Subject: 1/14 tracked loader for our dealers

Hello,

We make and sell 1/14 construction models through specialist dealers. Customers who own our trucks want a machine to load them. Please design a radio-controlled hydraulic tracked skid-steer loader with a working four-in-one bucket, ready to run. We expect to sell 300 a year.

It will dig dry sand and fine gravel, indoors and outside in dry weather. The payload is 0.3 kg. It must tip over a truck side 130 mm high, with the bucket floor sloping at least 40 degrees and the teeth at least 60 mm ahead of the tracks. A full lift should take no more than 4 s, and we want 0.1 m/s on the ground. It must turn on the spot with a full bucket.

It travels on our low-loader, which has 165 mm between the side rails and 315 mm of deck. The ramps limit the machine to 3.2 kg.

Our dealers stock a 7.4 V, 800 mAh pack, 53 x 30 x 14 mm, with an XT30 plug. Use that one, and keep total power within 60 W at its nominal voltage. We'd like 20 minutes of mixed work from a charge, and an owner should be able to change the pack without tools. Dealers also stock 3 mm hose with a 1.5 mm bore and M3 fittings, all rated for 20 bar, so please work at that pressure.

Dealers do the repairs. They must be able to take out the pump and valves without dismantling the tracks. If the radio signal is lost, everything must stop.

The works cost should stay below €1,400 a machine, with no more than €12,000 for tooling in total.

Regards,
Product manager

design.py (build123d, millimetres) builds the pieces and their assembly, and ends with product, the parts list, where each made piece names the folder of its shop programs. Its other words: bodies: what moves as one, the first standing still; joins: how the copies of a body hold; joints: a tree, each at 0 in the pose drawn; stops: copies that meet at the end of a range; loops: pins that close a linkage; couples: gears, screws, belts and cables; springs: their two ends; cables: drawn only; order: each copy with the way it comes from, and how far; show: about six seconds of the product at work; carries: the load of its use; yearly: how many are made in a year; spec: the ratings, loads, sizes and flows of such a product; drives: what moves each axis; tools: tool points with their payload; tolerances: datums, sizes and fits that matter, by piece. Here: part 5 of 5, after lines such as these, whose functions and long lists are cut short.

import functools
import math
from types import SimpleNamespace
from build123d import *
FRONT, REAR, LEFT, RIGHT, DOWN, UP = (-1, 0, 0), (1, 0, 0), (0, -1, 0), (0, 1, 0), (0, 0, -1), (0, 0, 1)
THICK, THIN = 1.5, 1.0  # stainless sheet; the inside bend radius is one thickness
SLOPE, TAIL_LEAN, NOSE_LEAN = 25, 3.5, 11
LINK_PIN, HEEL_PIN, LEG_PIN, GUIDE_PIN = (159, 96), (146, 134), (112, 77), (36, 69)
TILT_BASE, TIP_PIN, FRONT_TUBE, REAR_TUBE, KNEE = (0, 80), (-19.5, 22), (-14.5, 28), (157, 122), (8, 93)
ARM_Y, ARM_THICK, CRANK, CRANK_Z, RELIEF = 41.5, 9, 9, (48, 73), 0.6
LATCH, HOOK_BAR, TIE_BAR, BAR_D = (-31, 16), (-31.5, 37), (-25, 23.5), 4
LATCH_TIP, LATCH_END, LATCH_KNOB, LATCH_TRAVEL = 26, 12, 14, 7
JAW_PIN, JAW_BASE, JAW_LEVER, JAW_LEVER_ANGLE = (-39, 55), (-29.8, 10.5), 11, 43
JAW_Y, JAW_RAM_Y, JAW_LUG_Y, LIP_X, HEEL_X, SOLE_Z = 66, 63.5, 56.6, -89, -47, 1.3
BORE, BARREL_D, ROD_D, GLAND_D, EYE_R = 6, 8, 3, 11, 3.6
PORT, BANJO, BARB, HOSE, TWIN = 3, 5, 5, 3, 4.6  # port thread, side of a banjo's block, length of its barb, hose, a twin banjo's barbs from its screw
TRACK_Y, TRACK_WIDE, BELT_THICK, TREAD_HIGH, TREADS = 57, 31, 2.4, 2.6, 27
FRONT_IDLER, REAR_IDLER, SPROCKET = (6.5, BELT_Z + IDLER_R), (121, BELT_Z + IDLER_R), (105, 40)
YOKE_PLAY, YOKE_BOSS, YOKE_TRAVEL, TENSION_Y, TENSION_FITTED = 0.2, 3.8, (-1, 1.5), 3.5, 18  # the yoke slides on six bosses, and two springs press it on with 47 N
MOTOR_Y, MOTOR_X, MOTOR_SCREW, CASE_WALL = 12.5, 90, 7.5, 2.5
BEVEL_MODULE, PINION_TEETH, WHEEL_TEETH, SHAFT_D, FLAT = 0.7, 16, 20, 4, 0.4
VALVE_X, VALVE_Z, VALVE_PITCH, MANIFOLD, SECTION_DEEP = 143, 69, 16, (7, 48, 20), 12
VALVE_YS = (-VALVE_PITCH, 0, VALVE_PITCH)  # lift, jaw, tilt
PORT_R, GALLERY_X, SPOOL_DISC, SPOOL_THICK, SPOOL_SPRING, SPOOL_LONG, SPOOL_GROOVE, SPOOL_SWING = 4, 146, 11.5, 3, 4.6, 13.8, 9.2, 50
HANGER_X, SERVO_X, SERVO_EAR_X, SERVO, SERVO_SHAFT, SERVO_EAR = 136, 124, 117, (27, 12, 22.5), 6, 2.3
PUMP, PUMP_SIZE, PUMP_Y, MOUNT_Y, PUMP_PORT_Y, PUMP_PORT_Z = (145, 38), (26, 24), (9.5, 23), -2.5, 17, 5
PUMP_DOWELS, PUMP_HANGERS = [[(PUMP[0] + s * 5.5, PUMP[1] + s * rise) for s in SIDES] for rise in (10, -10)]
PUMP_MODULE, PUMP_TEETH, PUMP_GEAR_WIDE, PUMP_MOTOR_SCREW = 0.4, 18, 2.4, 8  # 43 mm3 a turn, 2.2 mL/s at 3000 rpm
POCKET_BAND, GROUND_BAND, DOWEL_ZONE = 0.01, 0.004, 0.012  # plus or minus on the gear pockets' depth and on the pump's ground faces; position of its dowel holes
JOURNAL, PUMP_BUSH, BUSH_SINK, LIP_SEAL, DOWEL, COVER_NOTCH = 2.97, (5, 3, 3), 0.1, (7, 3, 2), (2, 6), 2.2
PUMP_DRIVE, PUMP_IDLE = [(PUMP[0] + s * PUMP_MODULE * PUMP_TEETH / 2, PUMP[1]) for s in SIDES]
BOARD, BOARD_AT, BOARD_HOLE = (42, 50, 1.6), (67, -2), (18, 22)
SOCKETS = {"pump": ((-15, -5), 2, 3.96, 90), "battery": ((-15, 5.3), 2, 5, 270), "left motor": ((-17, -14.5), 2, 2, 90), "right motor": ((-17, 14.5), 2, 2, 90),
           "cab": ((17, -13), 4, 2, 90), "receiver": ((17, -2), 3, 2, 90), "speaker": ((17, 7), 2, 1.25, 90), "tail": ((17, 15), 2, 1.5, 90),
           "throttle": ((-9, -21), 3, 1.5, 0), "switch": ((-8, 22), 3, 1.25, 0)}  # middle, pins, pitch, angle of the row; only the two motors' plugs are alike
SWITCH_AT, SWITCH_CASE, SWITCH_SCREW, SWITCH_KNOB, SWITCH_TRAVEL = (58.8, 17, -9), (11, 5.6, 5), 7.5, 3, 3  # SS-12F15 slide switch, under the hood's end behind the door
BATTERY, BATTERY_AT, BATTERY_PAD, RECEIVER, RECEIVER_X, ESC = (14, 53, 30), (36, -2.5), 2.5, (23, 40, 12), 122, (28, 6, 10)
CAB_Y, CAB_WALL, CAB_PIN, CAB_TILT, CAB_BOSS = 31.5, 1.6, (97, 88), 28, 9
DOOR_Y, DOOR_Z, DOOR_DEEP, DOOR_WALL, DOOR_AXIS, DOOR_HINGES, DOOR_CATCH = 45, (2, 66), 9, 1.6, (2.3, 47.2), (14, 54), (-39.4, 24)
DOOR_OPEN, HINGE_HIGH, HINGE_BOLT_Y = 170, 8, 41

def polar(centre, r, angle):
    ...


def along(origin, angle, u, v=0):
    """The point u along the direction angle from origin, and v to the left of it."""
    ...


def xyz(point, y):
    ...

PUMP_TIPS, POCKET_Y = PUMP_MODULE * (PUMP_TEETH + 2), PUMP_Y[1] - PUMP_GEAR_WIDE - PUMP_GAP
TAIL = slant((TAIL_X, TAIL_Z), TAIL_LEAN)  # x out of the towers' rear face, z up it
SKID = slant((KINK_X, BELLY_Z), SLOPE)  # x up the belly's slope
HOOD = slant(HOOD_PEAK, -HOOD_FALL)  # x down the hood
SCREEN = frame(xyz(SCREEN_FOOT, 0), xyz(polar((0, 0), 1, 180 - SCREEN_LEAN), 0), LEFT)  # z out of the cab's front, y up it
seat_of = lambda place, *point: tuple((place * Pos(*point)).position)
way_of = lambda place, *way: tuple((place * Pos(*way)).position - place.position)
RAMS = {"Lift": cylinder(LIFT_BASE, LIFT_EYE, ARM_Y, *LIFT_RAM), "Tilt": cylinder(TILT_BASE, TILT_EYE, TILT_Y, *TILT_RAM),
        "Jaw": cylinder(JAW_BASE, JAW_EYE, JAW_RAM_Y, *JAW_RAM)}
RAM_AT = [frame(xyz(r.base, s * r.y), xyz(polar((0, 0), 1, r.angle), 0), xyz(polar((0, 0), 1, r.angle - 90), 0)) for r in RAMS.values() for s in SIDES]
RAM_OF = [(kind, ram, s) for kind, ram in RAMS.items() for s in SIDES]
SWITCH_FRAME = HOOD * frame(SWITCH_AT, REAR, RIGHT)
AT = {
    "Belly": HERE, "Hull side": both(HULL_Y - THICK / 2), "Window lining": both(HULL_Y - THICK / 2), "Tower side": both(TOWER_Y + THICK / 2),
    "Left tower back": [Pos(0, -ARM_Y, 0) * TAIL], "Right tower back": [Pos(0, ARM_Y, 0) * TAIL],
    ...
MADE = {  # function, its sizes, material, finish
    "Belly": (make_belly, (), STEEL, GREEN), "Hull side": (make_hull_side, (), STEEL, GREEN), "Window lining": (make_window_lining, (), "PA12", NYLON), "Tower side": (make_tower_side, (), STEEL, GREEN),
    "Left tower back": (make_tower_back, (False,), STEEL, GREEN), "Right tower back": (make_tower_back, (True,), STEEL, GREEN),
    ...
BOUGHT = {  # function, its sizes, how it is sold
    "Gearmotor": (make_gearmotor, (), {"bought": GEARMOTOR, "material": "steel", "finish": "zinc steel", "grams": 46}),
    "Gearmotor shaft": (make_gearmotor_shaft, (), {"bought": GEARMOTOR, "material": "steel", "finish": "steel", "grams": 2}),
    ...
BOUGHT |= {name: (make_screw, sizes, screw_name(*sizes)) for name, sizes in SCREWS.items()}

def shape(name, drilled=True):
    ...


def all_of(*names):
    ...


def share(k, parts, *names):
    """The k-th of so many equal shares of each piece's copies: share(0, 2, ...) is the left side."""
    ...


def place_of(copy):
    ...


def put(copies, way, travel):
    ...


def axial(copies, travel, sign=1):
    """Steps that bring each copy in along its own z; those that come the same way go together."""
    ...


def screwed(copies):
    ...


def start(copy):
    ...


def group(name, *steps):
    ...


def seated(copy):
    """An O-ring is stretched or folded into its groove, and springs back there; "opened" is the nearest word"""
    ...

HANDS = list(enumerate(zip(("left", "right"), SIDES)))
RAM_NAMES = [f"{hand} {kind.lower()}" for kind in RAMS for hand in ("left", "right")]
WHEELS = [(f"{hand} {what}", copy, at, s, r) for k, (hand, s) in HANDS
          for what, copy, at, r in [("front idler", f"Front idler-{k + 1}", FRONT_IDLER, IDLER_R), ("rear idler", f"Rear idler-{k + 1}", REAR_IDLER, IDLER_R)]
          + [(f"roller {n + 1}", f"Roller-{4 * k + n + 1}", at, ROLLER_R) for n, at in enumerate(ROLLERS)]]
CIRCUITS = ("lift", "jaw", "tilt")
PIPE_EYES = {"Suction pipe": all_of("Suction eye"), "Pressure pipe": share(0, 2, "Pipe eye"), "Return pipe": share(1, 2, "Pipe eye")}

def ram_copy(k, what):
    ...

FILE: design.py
def assembly_order():
    steps = [start("Belly-1")]
    for k, (hand, s) in HANDS:  # the hull is welded and painted first
        one, out = lambda name: f"{name}-{k + 1}", (0, s, 0)
        steps += [group(f"{hand} wall", start(one("Hull side")), put(one("Lift boss"), out, 8), put(one("Hood rail"), (0, -s, 0), 8)), put(f"@{hand} wall", out, 12),
                  group(f"{hand} fender", start(f"{hand.title()} fender-1"), put(one("Inner guide lug"), UP, 8), put(one("Outer guide lug"), UP, 8)), put(f"@{hand} fender", out, 16),
                  put(f"{hand.title()} tower back-1", REAR, 8),
                  group(f"{hand} tower", start(one("Tower side")), put(f"Lift boss-{k + 3}", (0, -s, 0), 8), put(one("Tower ring"), out, 8)), put(f"@{hand} tower", out, 10)]
    steps.append(put("Door striker-1", REAR, 6))
    steps += [put(f"Window lining-{k + 1}", (0, -s, 0), 8) for k, (hand, s) in HANDS]

    for k, (hand, s) in HANDS:
        one = lambda name: f"{name}-{k + 1}"
        steps += [group(f"{hand} drive", start(f"{hand.title()} gear case-1"), put([one("Gearmotor"), one("Gearmotor shaft")], FRONT, 14), screwed(share(k, 2, "Motor screw")),
                        put(one("Bevel pinion"), REAR, 10), screwed([one("Pinion set screw")])),
                  put(f"@{hand} drive", FRONT, 118), *screwed(all_of("Belly screw")[6 + 4 * k:10 + 4 * k])]
    steps += [group("tray", start("Tray-1"), axial(all_of("Tray nut"), 3), put("Pump controller-1", DOWN, 14)), put("@tray", FRONT, 92),
              put("Carrier-1", LEFT, 20), put("Carrier-2", RIGHT, 20), *screwed(all_of("Carrier bolt")), *axial(all_of("Carrier nut"), 5),
              group("tank lid", start("Tank lid-1"), put("Strainer-1", DOWN, 5)),
              group("tank", start("Tank-1"), put("@tank lid", UP, 24), screwed(all_of("Lid screw")), put("Ballast-1", DOWN, 6), screwed(all_of("Tank screw"))),
              put("@tank", FRONT, 30), *screwed(all_of("Belly screw")[:2])]
    for k, (hand, s) in HANDS:
        one, out, inside = lambda name: f"{name}-{k + 1}", (0, s, 0), (0, -s, 0)
        rings = lambda n: [f"Bearing outer ring-{2 * k + n}", f"Bearing inner ring-{2 * k + n}"]
        steps += [group(f"{hand} shaft", start(one("Sprocket shaft")), axial(one("Drive pin"), 7), put(one("Shaft spacer"), inside, 38)),
                  group(f"{hand} axle", start(one("Axle housing")), put(rings(1), inside, 6), put(rings(2), out, 6), put(f"@{hand} shaft", out, 38),
                        put(one("Bevel wheel"), inside, 10), screwed([one("Wheel set screw")])),
                  put(f"@{hand} axle", out, 36), *screwed(share(k, 2, "Housing screw")), put(one("Frame spacer"), out, 14),
                  group(f"{hand} frame", start(one("Inner frame plate")), put(share(k, 2, "Axle"), out, 8), screwed(share(k + 2, 4, "Axle bolt"))), put(f"@{hand} frame", out, 8),
                  group(f"{hand} tensioner", start(one("Idler yoke")), put([one("Idler washer"), f"Idler washer-{k + 3}"], FRONT, 14), put(one("Front idler"), FRONT, 20),
                        put(one("Idler axle"), out, 25), put(share(k, 2, "Tension spring"), REAR, 6), put(one("Frame beam"), REAR, 14)),
                  put(f"@{hand} tensioner", out, 27), *screwed(share(k, 2, "Beam screw")), put([*share(k, 2, "Roller"), one("Rear idler")], out, 25),
                  put(one("Outer frame plate"), out, 5), *screwed(share(k, 4, "Axle bolt")),
                  group(f"{hand} track", {"put": share(k, 2, "Track cord")}, {"put": [one("Track")], "in_place": "poured"}),
                  {"put": [f"@{hand} track"], "in_place": "wound"},  # laid slack over the wheels; the sprocket then slides in, with the idler pressed back
                  put(one("Sprocket"), out, 20), *axial(one("Sprocket washer"), 5), *screwed([one("Sprocket screw")]), put(one("Hub cap"), out, 8), *screwed(share(k, 2, "Hub bolt")),
                  put([one("Idler cover"), *share(k, 2, "Hatch")], out, 5), *screwed(share(k, 2, "Yoke bolt")), *screwed(share(k, 2, "Cover bolt"))]

    valve = []
    for n in range(3):
        one = lambda name: f"{name}-{n + 1}"
        steps += [group(f"spool {n + 1}", start(one("Spool")), seated(one("Spool seal"))),
                  group(f"section {n + 1}", start(one("Valve section")), put(one("Spool spring"), REAR, 9), put(f"@spool {n + 1}", REAR, 18), put(one("Section seal"), REAR, 4))]
        valve += [put(f"@section {n + 1}", FRONT, 10), *screwed(share(n, 3, "Valve screw"))]
    steps += [group(f"servo {n + 1}", {"put": [f"Servo-{n + 1}", f"Servo spline-{n + 1}"]}) for n in range(3)]
    steps += [group(name.lower(), start(f"{name}-1"), *[put(eye, way_of(place_of(eye), *FRONT), 6) for eye in eyes]) for name, eyes in PIPE_EYES.items()]
    steps += [
        group("relief valve", start("Relief block-1"), screwed(["Gallery plug-3"]), put("Relief ball-1", REAR, 18), put("Relief spring-1", REAR, 15), axial("Relief adjuster-1", 8), put("Relief seal-1", UP, 3)),
        group("servos", start("Servo mount-1"), [put(f"@servo {n + 1}", FRONT, 14) for n in range(3)], screwed(all_of("Servo screw"))),
        group("pump motor", {"put": ["Pump stator-1", "Pump rotor-1"]}, put("Pump coupling-1", RIGHT, 7), screwed(["Coupling set screw-1"]), put("Pump mount-1", RIGHT, 14), axial(all_of("Stator screw"), 14)),
        group("pump cover", start("Pump cover-1"), put(share(1, 2, "Pump bush"), LEFT, 5)),
        group("pump", start("Pump body-1"), put(share(0, 2, "Pump bush") + all_of("Pump dowel"), RIGHT, 8), put("Shaft seal-1", LEFT, 4), put("Driving gear-1", RIGHT, 20), put("Idle gear-1", RIGHT, 10),
              put("Pump seal-1", RIGHT, 3), put("@pump cover", RIGHT, 5), put("@pump motor", LEFT, 6), screwed(all_of("Pump screw"))),
        group("valve", start("Manifold-1"), screwed(all_of("Gallery plug")[:2]), valve, put("@relief valve", DOWN, 8), screwed(all_of("Relief screw")),
              axial(all_of("Twin banjo"), 5), axial(share(1, 2, "Banjo screw"), 10), axial(all_of("Valve nipple"), 5), put(all_of("Spool coupling"), FRONT, 4),
              put("@servos", FRONT, 8), axial("Pressure banjo-1", 5), put("@return pipe", RIGHT, 10), axial("Banjo screw-3", 10)),
        group("hydraulic unit", start("Valve bracket-1"), {"put": ["@valve"], "path": [[62, 0, 0], [0, 0, -62]]}, screwed(all_of("Hanger screw")), screwed(["Bracket screw-1", "Bracket screw-2", "Bracket screw-4", "Bracket screw-5"]),
              put("@pump", DOWN, 40), screwed(all_of("Pump hanger screw")), put("Bracket foot-1", DOWN, 10), screwed(["Bracket screw-3", "Bracket screw-6"]),
              put("@pressure pipe", REAR, 8), axial(["Banjo screw-1", "Banjo screw-2"], 10), {"put": ["@suction pipe"], "path": [[1, 0, 0], [0, -62, 0]]}, axial("Suction screw-2", 12)),
        # The unit goes in through the rear door and down the belly's slope; for service it comes out that way, with drives and tank left in
        {"put": ["@hydraulic unit"], "path": [xyz(polar((0, 0), 45, SLOPE), 0), [130, 0, 0]]}, *screwed(all_of("Belly screw")[2:6]), *axial(["Suction screw-1", "Banjo screw-4"], 12),
        group("nose", start("Nose panel-1"), axial(all_of("Nose nut"), 3), put(all_of("Step"), FRONT, 6), screwed(all_of("Step bolt")), axial(all_of("Step nut"), 3)),
        put("@nose", FRONT, 16), *screwed(all_of("Nose bolt")), {"put": ["Filler plug-1"], "path": [[0, 0, 6], [8, 0, 0], [0, 0, 14]]},
        put(all_of("Board spacer"), UP, 16), put("Control board-1", UP, 14), *screwed(all_of("Board screw")), put("Receiver-1", UP, 30), put("Battery pad-1", UP, 52), put("Battery-1", UP, 52),
        put("Skid plate-1", way_of(SKID, *DOWN), 6), *screwed(all_of("Skid bolt"))]

    for k, name in enumerate(RAM_NAMES):
        one, way = lambda name: f"{name}-{k + 1}", way_of(RAM_AT[k], *UP)
        back = [-v for v in way]
        steps += [group(f"{name} piston", start(ram_copy(k, "rod")), put(one("Piston"), back, 6), seated(one("Piston seal"))),
                  group(f"{name} gland", start(one("Gland")), seated(one("Rod seal")), seated(one("Gland seal"))),
                  group(f"{name} cylinder", start(ram_copy(k, "barrel")), put(one("Lock nut"), way, 11), put(f"@{name} piston", way, RAM_OF[k][1].stroke + 8),
                        put(f"@{name} gland", way, RAM_OF[k][1].stroke + 22), put(one("Rod eye"), way, 6), axial(one("Base banjo"), 5), axial(one("Gland banjo"), 5))]
    flag = lambda pin, n: [group(f"flag pin {n}", start(pin), axial(f"Pin flag-{n}", 3)), put(f"@flag pin {n}", way_of(place_of(pin), *UP), 18), *screwed([f"Flag bolt-{n}"])]
    lift_way = way_of(RAM_AT[0], *UP)
    steps += [group("rear links", start("Rear tube-1"), put("Left rear link-1", LEFT, 14), put("Right rear link-1", RIGHT, 14), put("Tube cap-1", LEFT, 4), put("Tube cap-2", RIGHT, 4),
                    screwed(all_of("Cap bolt")), screwed(all_of("Rear tube screw")))]
    for k, (hand, s) in HANDS:
        one, inside = lambda name: f"{name}-{k + 1}", (0, -s, 0)
        steps += [put(f"@{hand} lift cylinder", lift_way, 76), *flag(one("Lift base pin"), k + 1), put(one("Guide link"), UP, 12), *axial(one("Guide pin"), 12),
                  group(f"{hand} arm", start(f"{hand.title()} arm-1"), put(one("Tilt stud"), inside, 6), screwed([one("Stud screw")]), put(one("Knee block"), inside, 6), screwed([one("Knee screw")]),
                        axial(one("Knee banjo"), 5), axial(one("Knee nipple"), 5), put(share(k, 2, "Hose clip"), inside, 5), screwed(share(k, 2, "Clip bolt")),
                        put(f"@{hand} tilt cylinder", inside, 12), axial(one("Pin washer"), 5), axial(one("Stud nut"), 5))]
    steps += [put("@rear links", UP, 16), *axial(all_of("Link pin"), 20), *screwed(all_of("Link set screw")),
              group("arms", start("Front tube-1"), put("@left arm", LEFT, 10), put("@right arm", RIGHT, 10), screwed(all_of("Front tube screw"))),
              put("@arms", lift_way, 30), *axial(all_of("Heel pin"), 14), *axial(all_of("Leg pin"), 11), *flag("Lift eye pin-1", 3), *flag("Lift eye pin-2", 4),
              group("coupler", start("Latch tube-1"), put("Inner cheek-1", LEFT, 5), put(all_of("Coupler bar"), RIGHT, 5), put("Inner cheek-2", RIGHT, 5), axial(all_of("Cheek spacer"), 5),
                    put("Outer cheek-1", LEFT, 5), put("Outer cheek-2", RIGHT, 5), put("Latch spring-1", LEFT, 42), put("Latch bolt-1", LEFT, 16), put("Latch bolt-2", RIGHT, 16), screwed(all_of("Latch knob"))),
              put("@coupler", (-0.8, 0, -0.6), 22), put(all_of("Tip washer"), DOWN, 12), *axial(all_of("Tip sleeve"), 22), *screwed(all_of("Tip screw")), *axial(all_of("Sleeve washer"), 4),
              *axial(all_of("Tip nut"), 4), put(share(1, 3, "Pin washer"), (-0.6, 0, 0.8), 9), *axial(all_of("Tilt pin"), 12)]

    sideways = lambda name, travel=5: [put(f"{name}-1", LEFT, travel), put(f"{name}-2", RIGHT, travel)]
    back_in = {f"Latch {what}-{k + 1}": [0, -s * LATCH_TRAVEL, 0] for what in ("bolt", "knob") for k, (hand, s) in HANDS}
    steps += [group("jaw", start("Wear plate-1"), put("Jaw floor-1", UP, 4), put(all_of("Jaw side"), UP, 5), sideways("Side cutter"), put(all_of("Jaw web"), FRONT, 8),
                    put("Jaw ear-1", RIGHT, 5), put("Jaw ear-2", LEFT, 5), put(all_of("Tooth"), FRONT, 16), screwed(all_of("Tooth screw")), put(all_of("Tooth nut"), UP, 4)),
              group("bucket", start("Blade-1"), put("Blade sole-1", DOWN, 12), sideways("Blade end"), put(all_of("Ram lug", "Latch lug", "Bucket hook"), REAR, 8),
                    put("Splitter-1", REAR, 6), screwed(all_of("Splitter bolt")), axial(all_of("Splitter nipple"), 5), axial(all_of("Splitter banjo"), 5),
                    put("@jaw", FRONT, 24), put(all_of("Hinge spacer"), UP, 12), axial(all_of("Jaw hinge pin"), 9), axial(share(2, 3, "Pin washer"), 3), axial(share(1, 3, "Jaw nut"), 2.3),
                    put("@left jaw cylinder", REAR, 16), put("@right jaw cylinder", REAR, 16), put(all_of("Ram spacer"), DOWN, 14), axial(all_of("Jaw base pin"), 20),
                    axial(all_of("Jaw eye pin"), 11), axial(share(0, 3, "Jaw nut") + share(2, 3, "Jaw nut"), 5)),
              {"put": ["@bucket"], "path": [[0, 0, 3.6], [-20, 0, 0]], "aside": back_in}]

    ahead, rearward = way_of(SCREEN, *UP), way_of(TAIL, *REAR)
    steps += [group("roof", start("Roof-1"), put("Roof grille-1", UP, 4), screwed(all_of("Grille screw")), put("Beacon lamp-1", DOWN, 12), put("Beacon-1", UP, 8)),
              group("screen", start("Windscreen-1"), put("Wiper-1", ahead, 3), screwed(["Wiper bolt-1"]), axial("Wiper nut-1", 3, -1)),
              group("cab", start("Cab-1"), axial(all_of("Cab insert"), 6), axial(all_of("Friction ring"), 3),
                    [{"put": [f"Head lamp-{k + 1}"], "path": [way_of(SCREEN, 0, 0, -4.5), [0, 8 * s, 0], [0, 0, 16]]} for k, (hand, s) in HANDS],
                    put("Seat-1", UP, 60), screwed(all_of("Seat screw")), sideways("Side mesh"), put(all_of("Head lens"), ahead, 3),
                    put("@screen", ahead, 6), put(all_of("Screen hinge"), ahead, 3), screwed(all_of("Screen screw")), put("Grab handle-1", ahead, 4), put("@roof", UP, 6), screwed(all_of("Roof screw"))),
              put("@cab", UP, 80), *axial(all_of("Cab pivot"), 8),
              group("hood", start("Hood-1"), axial("Speaker-1", 6, -1), axial("Exhaust-1", 4), put(all_of("Switch", "Switch slider"), way_of(HOOD, *REAR), 10), screwed(all_of("Switch screw"))),
              {"put": ["@hood"], "path": [[0, 0, 1], [70, 0, 0]]}, *screwed(all_of("Hood bolt")),
              put(all_of("Door hinge"), rearward, 5), *screwed(all_of("Hinge bolt")),
              group("catch", start("Door catch-1"), axial("Door magnet-1", 4)),
              group("door", start("Door-1"), axial(all_of("Tail lamp"), 8, -1), put("@catch", way_of(TAIL, *FRONT), 10), screwed(all_of("Catch screw")), put(all_of("Amber lens", "Clear lens"), rearward, 3)),
              put("@door", rearward, 10), *axial("Door pin-1", 18, -1), *axial("Door pin-2", 18)]
    return steps


def bodies():
    found = {"frame": []}
    for k, (hand, s) in HANDS:
        found[f"{hand} sprocket"] = share(k, 2, "Sprocket shaft", "Shaft spacer", "Sprocket", "Drive pin", "Sprocket washer", "Sprocket screw", "Hub cap", "Hub bolt", "Bevel wheel", "Wheel set screw", "Bearing inner ring")
        found[f"{hand} tensioner"] = share(k, 2, "Idler yoke", "Idler axle", "Idler cover", "Yoke bolt") + all_of("Idler washer")[k::2]
        found[f"{hand} motor"] = share(k, 2, "Gearmotor shaft", "Bevel pinion", "Pinion set screw")
        found[f"{hand} guide link"] = share(k, 2, "Guide link")
        found[f"{hand} latch"] = share(k, 2, "Latch bolt", "Latch knob")
    found |= {name: [copy] for name, copy, *_ in WHEELS}
    found["rear links"] = all_of("Left rear link", "Right rear link", "Rear tube", "Tube cap", "Rear tube screw", "Cap bolt", "Link pin", "Link set screw", "Heel pin")
    found["arms"] = all_of("Left arm", "Right arm", "Leg pin", "Front tube", "Front tube screw", "Lift eye pin", "Tilt stud", "Stud screw", "Stud nut", "Knee block", "Knee screw",
                           "Knee banjo", "Knee nipple", "Hose clip", "Clip bolt") + share(1, 2, "Pin flag", "Flag bolt") + share(0, 3, "Pin washer")
    found["bucket"] = all_of("Inner cheek", "Outer cheek", "Coupler bar", "Latch tube", "Latch spring", "Cheek spacer", "Tip sleeve", "Tip screw", "Tip nut", "Tilt pin", "Blade", "Blade sole",
                             "Blade end", "Ram lug", "Latch lug", "Bucket hook", "Ram spacer", "Jaw base pin", "Hinge spacer", "Splitter", "Splitter bolt",
                             "Splitter nipple", "Splitter banjo")
    found["bucket"] += share(0, 3, "Jaw nut") + share(1, 3, "Pin washer") + all_of("Tip washer", "Sleeve washer")
    found["jaw"] = all_of("Wear plate", "Jaw floor", "Jaw side", "Jaw web", "Jaw ear", "Side cutter", "Tooth", "Tooth screw", "Tooth nut", "Jaw hinge pin", "Jaw eye pin")
    found["jaw"] += all_of("Jaw nut")[2:] + share(2, 3, "Pin washer")
    for k, name in enumerate(RAM_NAMES):
        found[f"{name} barrel"] = [ram_copy(k, "barrel"), *share(k, 6, "Gland", "Rod seal", "Gland seal", "Lock nut", "Base banjo", "Gland banjo")]
        found[f"{name} rod"] = [ram_copy(k, "rod"), *share(k, 6, "Piston", "Piston seal", "Rod eye")]
    found |= {f"{name} spool": share(n, 3, "Spool", "Spool seal", "Servo spline", "Spool coupling") for n, name in enumerate(CIRCUITS)}
    found |= {"pump": all_of("Pump rotor", "Pump coupling", "Coupling set screw", "Driving gear"), "pump idler": ["Idle gear-1"], "switch": ["Switch slider-1"]}
    found["cab"] = all_of("Cab", "Cab pivot", "Cab insert", "Friction ring", "Roof", "Roof screw", "Side mesh", "Roof grille", "Grille screw", "Windscreen", "Screen hinge", "Screen screw",
                          "Wiper", "Wiper bolt", "Wiper nut", "Grab handle", "Head lens", "Head lamp", "Seat", "Seat screw", "Beacon", "Beacon lamp")
    found["door"] = all_of("Door", "Door catch", "Catch screw", "Door magnet", "Amber lens", "Clear lens", "Tail lamp")
    return found


def joins():
    paired = lambda first, second, how: [[a, b, how] for a, b in zip(all_of(*first.split(", ")), all_of(*second.split(", ")))]
    found = [["Door striker-1", "Left tower back-1", "weld"], ["Blade-1", "Blade sole-1", "weld"], ["Wear plate-1", "Jaw floor-1", "weld"],  # TIG
             ["Tank lid-1", "Tank-1", "glue"],  # flange sealant
             *[[copy, "Pump body-1", "press"] for copy in share(0, 2, "Pump bush") + all_of("Pump dowel", "Shaft seal")], *[[copy, "Pump cover-1", "press"] for copy in share(1, 2, "Pump bush")],
             ["Speaker-1", "Hood-1", "glue"], ["Exhaust-1", "Hood-1", "glue"], ["Grab handle-1", "Cab-1", "glue"], ["Beacon-1", "Roof-1", "glue"], ["Beacon lamp-1", "Roof-1", "glue"],
             ["Pump controller-1", "Tray-1", "glue"], ["Receiver-1", "Valve bracket-1", "glue"], ["Battery pad-1", "Belly-1", "glue"],  # adhesive tape that peels off
             ["Battery-1", "Battery pad-1", "rests"]]  # held by hook and loop
    brazes = [(nut, "Nose panel-1") for nut in all_of("Nose nut")] + [(nut, "Tray-1") for nut in all_of("Tray nut")]
    for k, (hand, s) in HANDS:
        one, fender, back = lambda name: f"{name}-{k + 1}", f"{hand.title()} fender-1", f"{hand.title()} tower back-1"
        welds = [(one("Hull side"), other) for other in ("Belly-1", fender, back, one("Hood rail"))] + [(one("Tower side"), other) for other in (fender, back)]
        welds += [(fender, one("Inner guide lug")), (fender, one("Outer guide lug")), (one("Jaw side"), "Wear plate-1"), (one("Jaw side"), one("Side cutter")),
                  (one("Jaw side"), one("Jaw web")), (one("Jaw ear"), one("Jaw web")), *[(one(name), "Blade-1") for name in ("Blade end", "Ram lug", "Latch lug", "Bucket hook")]]
        brazes += [(one("Lift boss"), one("Hull side")), (f"Lift boss-{k + 3}", one("Tower side")), (one("Tower ring"), one("Tower side")),
                   *[(one("Inner cheek"), bar) for bar in all_of("Coupler bar", "Latch tube")], *[(one("Cheek spacer"), one(cheek)) for cheek in ("Inner cheek", "Outer cheek")]]
        found += [[*pair, "weld"] for pair in welds] + [[ring, one("Axle housing"), "press"] for ring in share(k, 2, "Bearing outer ring")]
        found += [[copy, one("Sprocket shaft"), "glue"] for copy in share(k, 2, "Bearing inner ring", "Drive pin")] + [[one("Idler axle"), one("Idler yoke"), "glue"]]  # retaining compound
        found += [[one("Track"), cord, "overmould"] for cord in share(k, 2, "Track cord")]
    found += [[*pair, "solder"] for pair in brazes]  # silver-brazed with a torch
    found += [[eye, f"{name}-1", "solder"] for name, eyes in PIPE_EYES.items() for eye in eyes]
    found += paired("Lift base pin, Lift eye pin", "Pin flag", "press") + paired("Door pin", "Door hinge", "glue") + paired("Window lining", "Hull side", "glue")
    # Every thread in metal takes medium thread locker, and the relief adjuster sealing tape; only those that turn or seal are listed, as glue
    rods, links = "Lift rod, Tilt rod, Jaw rod", "Left rear link, Right rear link"
    for male, female in (("Pinion set screw", "Bevel pinion"), ("Wheel set screw", "Bevel wheel"), ("Sprocket screw", "Sprocket shaft"), ("Coupling set screw", "Pump coupling"),
                         ("Link set screw", links), ("Heel pin", links), ("Leg pin", "Left arm, Right arm"), ("Guide pin", "Inner guide lug"), ("Tilt pin", "Outer cheek"),
                         ("Tilt stud", "Stud nut"), ("Tip screw", "Tip nut"), ("Jaw base pin, Jaw hinge pin, Jaw eye pin", "Jaw nut"), ("Latch knob", "Latch bolt"),
                         (rods, "Piston"), (rods, "Rod eye"), ("Lift barrel, Tilt barrel, Jaw barrel", "Lock nut"), ("Cab pivot", "Cab insert"), ("Gallery plug", "Manifold, Manifold, Relief block")):
        found += paired(male, female, "glue")
    found += [[copy, "Cab-1", "glue"] for copy in all_of("Side mesh", "Head lens", "Head lamp")]
    return found + [["Door magnet-1", "Door catch-1", "glue"]] + [[copy, "Door-1", "glue"] for copy in all_of("Amber lens", "Clear lens", "Tail lamp")]


def hinge(name, on, at, y=0, moves=None, axis=RIGHT, **more):
    return {"name": name, "type": "hinge", "on": on, "moves": moves or name, "at": xyz(at, y), "axis": axis, **more}


def joints():
    found = [hinge("rear links", "frame", LINK_PIN), hinge("arms", "rear links", HEEL_PIN), hinge("coupler", "arms", TIP_PIN, moves="bucket", axis=LEFT), hinge("jaw hinge", "bucket", JAW_PIN, moves="jaw")]
    for k, (hand, s) in HANDS:
        found += [hinge(f"{hand} sprocket", "frame", SPROCKET, s * TRACK_Y, axis=LEFT), hinge(f"{hand} motor", "frame", (MOTOR_X, SPROCKET[1]), s * MOTOR_Y, axis=REAR),
                  hinge(f"{hand} guide link", "frame", GUIDE_PIN, s * ARM_Y),
                  {"name": f"{hand} tensioner", "type": "slide", "on": "frame", "moves": f"{hand} tensioner", "at": xyz(FRONT_IDLER, s * TRACK_Y), "axis": REAR, "range": list(YOKE_TRAVEL)},
                  {"name": f"{hand} latch", "type": "slide", "on": "bucket", "moves": f"{hand} latch", "at": xyz(LATCH, s * LATCH_KNOB), "axis": (0, -s, 0), "range": [0, LATCH_TRAVEL]}]
    found += [hinge(name, name.replace("front idler", "tensioner") if at == FRONT_IDLER else "frame", at, s * TRACK_Y, axis=LEFT) for name, _, at, s, _ in WHEELS]
    for name, place, (kind, ram, s) in zip(RAM_NAMES, RAM_AT, RAM_OF):  # a full dump needs the arms raised: lowered, the bucket meets the ground and then the tracks
        found += [hinge(f"{name} barrel", {"Lift": "frame", "Tilt": "arms", "Jaw": "bucket"}[kind], ram.base, s * ram.y),
                  {"name": kind.lower() if s < 0 else f"{name} rod", "type": "slide", "on": f"{name} barrel", "moves": f"{name} rod", "at": seat_of(place, 0, 0, ram.floor), "axis": way_of(place, *UP),
                   **({"range": [-ram.out, ram.stroke - ram.out]} if s < 0 else {})}]
    # A spool turned the positive way sends oil to its left port, and so to the feet of its cylinders
    found += [hinge(f"{name} spool", "frame", (VALVE_X, VALVE_Z), y, axis=REAR, range=[-SPOOL_SWING, SPOOL_SWING]) for name, y in zip(CIRCUITS, VALVE_YS)]
    found.append({"name": "switch", "type": "slide", "on": "frame", "moves": "switch", "at": seat_of(SWITCH_FRAME, 0, 0, 0), "axis": RIGHT, "range": [0, SWITCH_TRAVEL], "holds_by": all_of("Switch slider", "Switch")})
    # The door is swung open by hand; shut, its magnet holds it
    return found + [hinge("pump", "frame", PUMP_DRIVE, PUMP_Y[1]), hinge("pump idler", "frame", PUMP_IDLE, PUMP_Y[1]),
                    hinge("cab", "frame", CAB_PIN, range=[0, CAB_TILT], holds_by=["Friction ring-1", "Hull side-1"]),
                    {"name": "door", "type": "hinge", "on": "frame", "moves": "door", "at": seat_of(TAIL, *DOOR_AXIS, DOOR_HINGES[0]), "axis": way_of(TAIL, *UP), "range": [0, DOOR_OPEN], "holds_by": "hand"}]

def pump_tolerances():
    """The gears keep their end play, and the cover goes onto both dowels."""
    face, flank = xyz(along(PUMP, 0, PUMP_SIZE[0] / 2 - 1.5), PUMP_Y[1]), PUMP_BUSH[0] / 2 + 0.3
    found = {}
    for name, y in (("Pump body", PUMP_Y[1] - 1), ("Pump cover", PUMP_Y[1] + 1)):
        holes = [xyz(p, y) for p in PUMP_DOWELS]
        found[name] = {"datums": [face, *holes], "features": [{"at": face, "place": GROUND_BAND}, *[{"at": hole, "size": "H7", "position": DOWEL_ZONE} for hole in holes]]}
    found["Pump body"]["features"].append({"at": xyz(along(PUMP_DRIVE, 0, -flank), POCKET_Y), "place": POCKET_BAND})
    for name in ("Driving gear", "Idle gear"):
        found[name] = {"datums": [(flank, 0, 0), (JOURNAL / 2, 0, -1)], "features": [{"at": (flank, 0, PUMP_GEAR_WIDE), "place": GROUND_BAND}]}
    return found


def listed(name):
    threads = {"threads": shape(name).threads} if __name__ == "__main__" and shape(name).threads else {}  # an import builds no piece
    if name in MADE:
        return {"folder": FOLDERS.get(name, name.lower().replace(" ", "_")), "material": MADE[name][2], "finish": MADE[name][3], **threads}
    sold = BOUGHT[name][2]
    return sold if sold["bought"].startswith(("ISO", "INSERT")) else sold | threads


FOLDERS = {"Amber lens": "tail_lens", "Clear lens": "tail_lens"}
PRESSURE = 2  # MPa, set at the relief valve
PUSH, PULL = (round(2 * PRESSURE * math.pi * (BORE ** 2 - rod_d ** 2) / 4) for rod_d in (0, ROD_D))  # N from a pair of cylinders
BODY_OF = {copy: body for body, copies in bodies().items() for copy in copies}


def station(copy, point, way):
    """Where a hose or wire leaves a copy, from a point and a way in that copy's own frame."""
    return [BODY_OF.get(copy, "frame"), seat_of(place_of(copy), *point), way_of(place_of(copy), *way)]


def banjo(copy):
    return station(copy, (BANJO / 2 + 2, 0, BANJO / 2), REAR)


def nipple(copy, twin=0):
    return station(copy, (TWIN * twin, 0, BANJO + 2 if twin else 3.8), UP)


def socket(name, pin=None):
    (x, y), pins, pitch, angle = SOCKETS[name]
    return station("Control board-1", (*polar((x, y), (pin - (pins + 1) / 2) * pitch if pin else 0, angle), BOARD[2]), UP)


def leg(copy, s):
    """A lamp's anode (1) or cathode (-1)."""
    return station(copy, (s * 1.25, 0, -4), DOWN)


def clips(s, lane):
    """One of the three lanes under an arm's clips, from the rear forward."""
    return [station(copy, (0, 3.1 * lane - 1.85, 1.55), (-s, 0, 0)) for copy in share(s > 0, 2, "Hose clip")[::-1]]


def via(body, *points, s=1):
    return [[body, (x, s * y, z)] for x, y, z in points]


def cable(d, finish, *stations):
    """Between its ends a run passes each point along the mean direction of the legs before and after it, unless the station gives its own way."""
    spots = [Vector(spot[1]) for spot in stations]
    ways = [Vector(spot[2]) if len(spot) > 2 else (spots[k] - spots[k - 1]).normalized() + (spots[k + 1] - spots[k]).normalized() for k, spot in enumerate(stations)]
    ways[-1] = -ways[-1]
    return {"d": d, "finish": finish, "through": [[spot[0], spot[1], tuple(way.normalized())] for spot, way in zip(stations, ways)]}


hose = functools.partial(cable, HOSE, "black rubber")
RED, DARK, ORANGE = "red plastic", "black plastic", "orange plastic"


def arm_run(s, lane):
    """A hose from the rear clip on: lane 0 to the tilt cylinder's gland, lane 1 to its foot, lane 2 to the knee block."""
    hand, k = ("right", 2) if s > 0 else ("left", 1)
    return clips(s, lane) + [[*via("arms", (22, 33.5, 89), (11, 26, 83), s=s), *via(f"{hand} tilt barrel", (2, 14, 73), (-5, 5.5, 58.5), (-9.5, 8, 47), s=s),
         banjo(f"Gland banjo-{k + 2}")],
                             [*via("arms", (22.5, 33.5, 94), (12, 28, 93), s=s), *via(f"{hand} tilt barrel", (2, 23.5, 89.5), s=s), banjo(f"Base banjo-{k + 2}")],
                             [nipple(f"Knee nipple-{k}")]][lane]


#   7.4 V from the 2S battery, 7.5 A at most: pump controller (12 A, three phases to the pump motor, throttle from the board, governed at 3000 rpm),
#     two DRV8871 bridges (limited to 2 A each) for the track motors, and transistors for the head lamps (two in series),
#     the beacon, the tail lamps (three in series) and the speaker.
#   5 V 2 A from the board's step-down converter: the microcontroller, the receiver, and through the receiver the three valve servos.
# There are no brakes or encoders. The receiver's failsafe centres the valves and stops the motors; the board stops them below 6.6 V.
CABLES = [
    # lift, to the foot and to the gland of each cylinder
    hose(nipple("Twin banjo-1", 1), *via("frame", (170, -17.5, 77), (170.5, -14, 90), (158.5, -16.5, 96.5), (148.5, -25, 88.5), (150, -37.5, 71)),
         *via("left lift barrel", (149.5, -41.5, 57)), banjo("Base banjo-1")),
    hose(nipple("Twin banjo-1", -1), *via("frame", (167.5, -15.5, 66.5), (173, -3, 67.5), (169, 12, 69), (158.5, 23.5, 68.5), (151, 33, 62.5)),
         *via("right lift barrel", (149, 39.5, 55)), banjo("Base banjo-2")),
    hose(nipple("Twin banjo-2", -1), *via("frame", (164, -14.5, 64.5), (167, -21.5, 60.5), (164, -29, 57.5), (153.5, -35, 59)), *via("left lift barrel", (142, -40, 70.5)),
         banjo("Gland banjo-1")),
    hose(nipple("Twin banjo-2", 1), *via("frame", (166.5, -9, 71.5), (174, 0.5, 71), (172.5, 14, 69.5), (162, 28, 68.5), (150.5, 40, 72)),
         *via("right lift barrel", (139, 42, 80)), banjo("Gland banjo-2")),
    # tilt and jaw, through the towers and along the arms
    hose(nipple("Twin banjo-3", 1), *via("frame", (168, 7.5, 72), (171.5, -3.5, 74.5), (165, -17, 76.5), (154.5, -31.5, 77.5), (148.5, -40, 89), (146.5, -37, 105)),
         *via("arms", (144, -29, 121), (132.5, -30, 129)), *arm_run(-1, 1)),
    hose(nipple("Twin banjo-3", -1), *via("frame", (174, 10.5, 60), (176, 19, 47.5), (165.5, 29.5, 46.5), (154, 33.5, 68), (150, 43, 90), (147, 39.5, 106.5)),
         *via("arms", (143.5, 29.5, 121.5), (132.5, 30, 129)), *arm_run(1, 1)),
    hose(nipple("Twin banjo-4", -1), *via("frame", (169, 15, 65.5), (175, -1.5, 64), (167, -21.5, 65), (154, -35.5, 73.5), (145, -40, 89), (144, -36.5, 105)),
         *via("arms", (140.5, -29.5, 119), (131.5, -30.5, 125.5)), *arm_run(-1, 0)),
    hose(nipple("Twin banjo-4", 1), *via("frame", (169.5, 13, 78), (163, 2, 89), (148, 7, 91), (149, 35, 77.5), (147, 45.5, 87), (144.5, 38.5, 105.5)),
         *via("arms", (140.5, 29.5, 119.5), (131, 30, 125.5)), *arm_run(1, 0)),
    hose(nipple("Valve nipple-1"), *via("frame", (162, -7, 68.5), (166, -14.5, 69), (164, -24, 71.5), (157, -33.5, 77.5), (151.5, -39.5, 90.5), (150, -37.5, 106)),
         *via("arms", (147.5, -28.5, 123), (133.5, -30, 132.5)), *arm_run(-1, 2)),
    hose(nipple("Valve nipple-2"), *via("frame", (167.5, 5.5, 74.5), (172.5, 13.5, 77), (170, 23.5, 77.5), (156.5, 33.5, 78.5), (149.5, 39.5, 89), (149, 37, 105.5)),
         *via("arms", (147.5, 28.5, 123), (133.5, 30, 132.5)), *arm_run(1, 2)),
    # jaw, arching from the knees to the splitter
    hose(banjo("Knee banjo-1"), *via("arms", (0.5, -54, 98), (-5, -69, 85.5)), *via("bucket", (-14, -63.5, 61), (-23.5, -36.5, 48), (-25.5, -14.5, 43.5)),
         banjo("Splitter banjo-1")),
    hose(banjo("Knee banjo-2"), *via("arms", (0.5, 54, 98), (-5, 69, 85.5)), *via("bucket", (-14, 63.5, 61), (-23, 36, 52), (-24.5, 14.5, 49)), banjo("Splitter banjo-2")),
    *[hose(nipple(f"Splitter nipple-{2 * k + 1}"), *via("bucket", (-31, 23, 44), (-29.5, 33.5, 39), (-27, 42, 28.5), (-25, 50.5, 20), s=s),
         banjo(f"Base banjo-{k + 5}")) for k, (hand, s) in HANDS],
    *[hose(nipple(f"Splitter nipple-{2 * k + 2}"), *via("bucket", (-29, 24.5, 48), (-26.5, 39, 43.5), (-24.5, 50.5, 40), s=s),
         banjo(f"Gland banjo-{k + 5}")) for k, (hand, s) in HANDS],
    # pressure, from the relief valve to the manifold
    hose(nipple("Valve nipple-3"), *via("frame", (172, 0, 57), (176.5, 10.5, 63), (172.5, 20.5, 69), (162.5, 25.5, 72.5)), banjo("Pressure banjo-1")),
    # battery, pump and track motors
    cable(1.8, RED, station("Battery-1", (0, 5.5, BATTERY[2]), UP), *via("frame", (38, 3, 56), (39.5, 1, 71), (46.5, 0.8, 76.5), (53.5, 0.8, 73)), socket("battery", 2)),
    cable(1.8, DARK, station("Battery-1", (0, 9.5, BATTERY[2]), UP), *via("frame", (38, 7, 55.5), (39, 5.5, 70.5), (46, 5.8, 76.5), (53, 5.8, 73)), socket("battery", 1)),
    cable(1.8, RED, station("Pump controller-1", (-ESC[0] / 2, -1.5, 8), FRONT),
         *via("frame", (45, -28, 49), (40.5, -17.5, 57), (39, -9.5, 70.5), (46, -9, 77), (53.5, -9, 73)), socket("pump", 1)),
    cable(1.8, DARK, station("Pump controller-1", (-ESC[0] / 2, 1.5, 8), FRONT),
         *via("frame", (45, -25.5, 48.5), (40, -14, 57), (39, -6.5, 71.5), (46, -5, 77), (53, -5, 73)), socket("pump", 2)),
    cable(1, ORANGE, station("Pump controller-1", (-ESC[0] / 2, 0, 4), FRONT),
         *via("frame", (47, -29.5, 45), (42.5, -29, 52.5), (46, -27, 63), (53.5, -24.5, 66), (57, -23.5, 62.5)), socket("throttle")),
    cable(1.8, RED, station("Pump controller-1", (ESC[0] / 2, 0, 2.0), REAR),
         *via("frame", (87.5, -27.5, 37.5), (87, -20.5, 27.5), (85, -5.5, 21.5), (97.5, 1, 25), (109.5, -1, 30.5), (119.5, -3.5, 34.5)),
         station("Pump stator-1", (-2.2, -12.8, -2), LEFT)),
    cable(1.8, DARK, station("Pump controller-1", (ESC[0] / 2, 0, 4.5), REAR),
         *via("frame", (88, -29.5, 39.5), (87, -24.5, 23.5), (87.5, -3.5, 23.5), (99, 2.5, 27), (110.5, 0.5, 32), (120, -3, 36.5)), station("Pump stator-1", (0, -12.8, -2), LEFT)),
    cable(1.8, ORANGE, station("Pump controller-1", (ESC[0] / 2, 0, 7.0), REAR),
         *via("frame", (88, -26.5, 42), (86, -18.5, 29.5), (86.5, -4.5, 25.5), (97.5, 2.5, 29), (110, 0, 34), (120, -3.5, 39)), station("Pump stator-1", (2.2, -12.8, -2), LEFT)),
    cable(1, RED, station("Gearmotor-1", (1, 7, -42.3), REAR), *via("frame", (45.5, -20, 48.5), (41.5, -20.5, 58), (44, -19, 64.5), (49, -17.5, 64)), socket("left motor", 1)),
    cable(1, DARK, station("Gearmotor-1", (1, -7, -42.3), REAR), *via("frame", (45.5, -6, 49), (43, -8, 59), (45.5, -12.5, 64.5), (49, -15.5, 63)), socket("left motor", 2)),
    cable(1, RED, station("Gearmotor-2", (1, 7, -42.3), REAR), *via("frame", (45.5, 5.5, 48.5), (42, 7, 58.5), (44.5, 10, 64.5), (49, 11.5, 63.5)), socket("right motor", 1)),
    cable(1, DARK, station("Gearmotor-2", (1, -7, -42.3), REAR), *via("frame", (45.5, 19.5, 48.5), (42, 18, 58.5), (44.5, 15.5, 64.5), (49, 13.5, 63.5)), socket("right motor", 2)),
    # servos and receiver: three-core leads
    cable(1.2, ORANGE, station("Servo-1", (SERVO_SHAFT, 0, -24), REAR), *via("frame", (100.5, -14.5, 81), (104, -10, 86)), station("Receiver-1", (-RECEIVER[0] / 2, -8, 6), FRONT)),
    cable(1.2, ORANGE, station("Servo-2", (SERVO_SHAFT, 0, -24), REAR), *via("frame", (100.5, 0, 81), (104, 0, 86)), station("Receiver-1", (-RECEIVER[0] / 2, 0, 6), FRONT)),
    cable(1.2, ORANGE, station("Servo-3", (SERVO_SHAFT, 0, -24), REAR), *via("frame", (100.5, 14.5, 81), (104, 10, 86)), station("Receiver-1", (-RECEIVER[0] / 2, 8, 6), FRONT)),
    cable(1.2, ORANGE, station("Receiver-1", (-RECEIVER[0] / 2, -4, 6), FRONT),
         *via("frame", (104.5, -5.5, 84), (100.5, -8, 76), (94.5, -8, 71), (87.5, -5, 67), (84.5, -4, 62.5)), socket("receiver")),
    # lamps and speaker; the beacon's leads bow out under the seat for the cab's tilt, and the tail lamps' loop under the hood for the door's swing
    cable(0.6, RED, leg("Head lamp-1", 1), *via("cab", (57.5, 16.5, 126), (70.5, -6, 131), (87, -24, 125.5), (92, -27, 104.5), (90, -25, 84)),
         *via("frame", (87.5, -21.5, 72.5), (85, -19, 64.5)), socket("cab", 1)),
    cable(0.6, DARK, leg("Head lamp-1", -1), *via("cab", (52.5, 19.5, 125), (53.5, 1, 128.5), (53, -17, 124)), leg("Head lamp-2", 1)),
    cable(0.6, DARK, leg("Head lamp-2", -1), *via("cab", (59, -27, 125.5), (81.5, -27.5, 126.5), (92, -25.5, 106), (91, -25, 84)),
         *via("frame", (88, -21, 72.5), (85, -17.5, 64.5)), socket("cab", 2)),
    cable(0.6, RED, leg("Beacon lamp-1", 1), *via("cab", (90.5, -17.5, 122.5), (91.5, -23.5, 105), (90.5, -24, 83.5)),
         *via("frame", (88, -20, 73), (83, -15, 72), (76, -14, 71), (76, -14, 66), (83, -14, 62.5)), socket("cab", 3)),
    cable(0.6, DARK, leg("Beacon lamp-1", -1), *via("cab", (88.5, -17, 123), (91.5, -22.5, 105), (91.5, -24, 82.5)),
         *via("frame", (89, -19.5, 72.5), (84, -13.5, 71.5), (76, -12, 71), (76, -12, 66), (83, -12, 62.5)), socket("cab", 4)),
    cable(0.6, RED, leg("Tail lamp-2", 1), *via("door", (164, 31, 82.5)),
         *via("frame", (156, 30, 89), (152.5, 21, 97), (151, 7, 98), (145, 1, 98.5), (139.5, 7, 98), (137, 19, 96.5), (129, 23, 93),
              (115, 22.5, 87), (99, 23, 75.5), (88.5, 16, 69), (84.5, 12.5, 62)), socket("tail", 1)),
    cable(0.6, DARK, leg("Tail lamp-2", -1), *via("door", (164, 28, 80), (164, 17, 83), (164, 4.5, 84.5)), leg("Tail lamp-3", 1)),
    cable(0.6, DARK, leg("Tail lamp-3", -1), *via("door", (164.5, -3, 85), (171, -14.5, 92.5), (164, -27.5, 85)), leg("Tail lamp-1", 1)),
    cable(0.6, DARK, leg("Tail lamp-1", -1), *via("door", (164.5, -28, 78.5), (171, -18.5, 91), (173, -3, 90.5), (172.5, 10, 85), (168.5, 22, 84)),
         *via("frame", (159, 28, 86), (155, 25, 94), (154, 17, 98.5), (152, 3, 99.5), (145, -3, 100), (138, 3, 99.5), (135.5, 18, 98), (128, 23.5, 94),
              (112.5, 23.5, 86), (99, 24, 74.5), (87.5, 17, 69), (84, 14, 63)), socket("tail", 2)),
    cable(0.6, RED, station("Speaker-1", (-4, -1, -4.5), DOWN), *via("frame", (120, 0, 97.5), (107, 3, 91.5), (100.5, 7.3, 77), (94.5, 7.3, 71), (88, 5, 67.5), (84.5, 4.4, 62.5)), socket("speaker", 1)),
    cable(0.6, DARK, station("Speaker-1", (-4, 1, -4.5), DOWN), *via("frame", (120, 2, 97.5), (106.5, 5, 91.5), (100.5, 8.6, 77), (94.5, 8.6, 71), (88, 6.5, 67.5), (84.5, 5.6, 62.5)), socket("speaker", 2)),
    # the switch, in the gate lead of the board's main transistor
    *[cable(0.6, finish, station("Switch-1", (3 * n, 0, -SWITCH_CASE[2] - 3), DOWN),
            *via("frame", *[(x, y + n, z) for x, y, z in ((147, 21.5, 93), (134, 25, 91), (114, 25, 84), (99, 25, 72), (80, 22.5, 67), (63, 21, 66))]), socket("switch", n + 1))
      for n, finish in enumerate((RED, DARK))],
]

product = {
    "name": "LESU Aoue 1/14 RC hydraulic tracked skid-steer loader",
    "yearly": 300,
    "pieces": {name: listed(name) for name in AT},
    "bodies": bodies(),
    "joins": joins(),
    "joints": joints(),
    "loops": [{"between": ["arms", f"{hand} guide link"], "at": xyz(LEG_PIN, s * ARM_Y), "axis": RIGHT} for k, (hand, s) in HANDS]
    + [{"between": [{"Lift": "arms", "Tilt": "bucket", "Jaw": "jaw"}[kind], f"{name} rod"], "at": xyz(ram.eye, s * ram.y), "axis": RIGHT} for name, (kind, ram, s) in zip(RAM_NAMES, RAM_OF)],
    "stops": [{"joint": kind.lower(), "at": at, "between": [f"Piston-{2 * n + 1}", other]} for n, (kind, ram) in enumerate(RAMS.items())
              for at, other in ((-ram.out, f"{kind} barrel-1"), (ram.stroke - ram.out, f"Gland-{2 * n + 1}"))]
    + [{"joint": f"{hand} latch", "at": at, "between": [f"Latch knob-{k + 1}", "Latch tube-1"]} for k, (hand, s) in HANDS for at in (0, LATCH_TRAVEL)]
    + [{"joint": f"{hand} tensioner", "at": at, "between": [f"Idler yoke-{k + 1}", f"Outer frame plate-{k + 1}"]} for k, (hand, s) in HANDS for at in YOKE_TRAVEL]
    + [{"joint": "switch", "at": at, "between": all_of("Switch slider", "Switch")} for at in (0, SWITCH_TRAVEL)],
    "couples": [{"follows": f"{hand} motor", "drive": f"{hand} sprocket", "ratio": -s * WHEEL_TEETH / PINION_TEETH, "between": [f"Bevel pinion-{k + 1}", f"Bevel wheel-{k + 1}"]} for k, (hand, s) in HANDS]
    + [{"follows": name, "drive": f"{name.split()[0]} sprocket", "between": [copy, f"Sprocket-{1 + (s > 0)}"], "belt": f"Track-{1 + (s > 0)}"} for name, copy, _, s, _ in WHEELS]
    + [{"follows": "pump idler", "drive": "pump", "ratio": -1, "between": ["Idle gear-1", "Driving gear-1"]}],
    "springs": [{"copy": "Latch spring-1", "from": ["left latch", xyz(LATCH, -LATCH_END)], "to": ["right latch", xyz(LATCH, LATCH_END)]}]
    + [{"copy": copy, "from": [f"{name} spool", seat_of(place_of(copy), 0, 0, 0)], "to": ["frame", seat_of(place_of(copy), 0, 0, SPOOL_SPRING)]} for name, copy in zip(CIRCUITS, all_of("Spool spring"))]
    + [{"copy": copy, "from": [f"{hand} tensioner", seat_of(place_of(copy), 0, 0, 0)], "to": ["frame", seat_of(place_of(copy), 0, 0, TENSION_FITTED)]}
       for k, (hand, s) in HANDS for copy in share(k, 2, "Tension spring")],
    "drives": [{"joint": f"{hand} sprocket", "by": [f"Gearmotor-{k + 1}", f"Gearmotor shaft-{k + 1}"], "rated": 0.45, "peak": 1, "speed": 408} for k, (hand, s) in HANDS]
    # Two cylinders on one valve share each load, and the left one is listed for the pair. Tilt and jaw hold theirs on the rod side
    + [{"joint": kind.lower(), "by": [f"{kind} barrel-1", f"{kind} rod-1"], "rated": rated, "peak": PUSH, "speed": speed} for kind, rated, speed in zip(RAMS, (PUSH, PULL, PULL), (12, 9, 8))]
    + [{"joint": f"{name} spool", "by": [f"Servo-{n + 1}", f"Servo spline-{n + 1}"], "rated": 0.1, "peak": 0.2, "speed": 500} for n, name in enumerate(CIRCUITS)]
    + [{"joint": "pump", "by": ["Pump stator-1", "Pump rotor-1"], "rated": 0.04, "peak": 0.07, "speed": 18000}],
    "tools": [{"on": "Jaw floor-1", "at": [(LIP_X + HEEL_X) / 2, 0, SOLE_Z + 2 * THIN], "payload_kg": 0.3}],
    "tolerances": pump_tolerances(),
    "cables": CABLES,
    "order": assembly_order(),
    "show": [{"move": {"left sprocket": 360, "right sprocket": 360, "pump": 360}, "seconds": 0.9},
             {"move": {"tilt": -2.2, "lift": 3, "left sprocket": 180, "right sprocket": 540, "pump": 1080, "lift spool": 25, "tilt spool": -25}, "seconds": 0.8},
             {"move": {"tilt": 8, "lift": 40, "pump": 2520, "lift spool": 40, "tilt spool": 25}, "seconds": 1.8},
             {"move": {"tilt": 17, "jaw": -12, "pump": 3600, "lift spool": 0, "jaw spool": -30}, "seconds": 1.2},
             {"move": {"tilt": 0, "jaw": 0, "lift": 0, "pump": 5040, "lift spool": -40, "tilt spool": -30, "jaw spool": 30}, "seconds": 1.5},
             {"move": {"lift spool": 0, "tilt spool": 0, "jaw spool": 0}, "seconds": 0.2}],
    "carries": [{"on": ["Jaw floor-1"], "newtons": 3}],
    "spec": {"size": [286, 148, 150.5], "grams": 2500,
             "volts": 7.4, "watts": 60, "loads": [{"in": copy, "bar": 10 * PRESSURE} for copy in ("Lift barrel-1", "Manifold-1", "Pump body-1")],
             "flows": [{"of": "hydraulic oil ISO VG 22", "bar": 10 * PRESSURE, "in": [GALLERY_X, MANIFOLD[1] / 2 - 4, VALVE_Z + PORT_R], "out": [VALVE_X + 3, y - PORT_R, VALVE_Z],
                        "open": {f"{name} spool": SPOOL_SWING}, "shut": {f"{name} spool": 0}, "bore": 1.2} for name, y in zip(CIRCUITS, VALVE_YS)]},
}
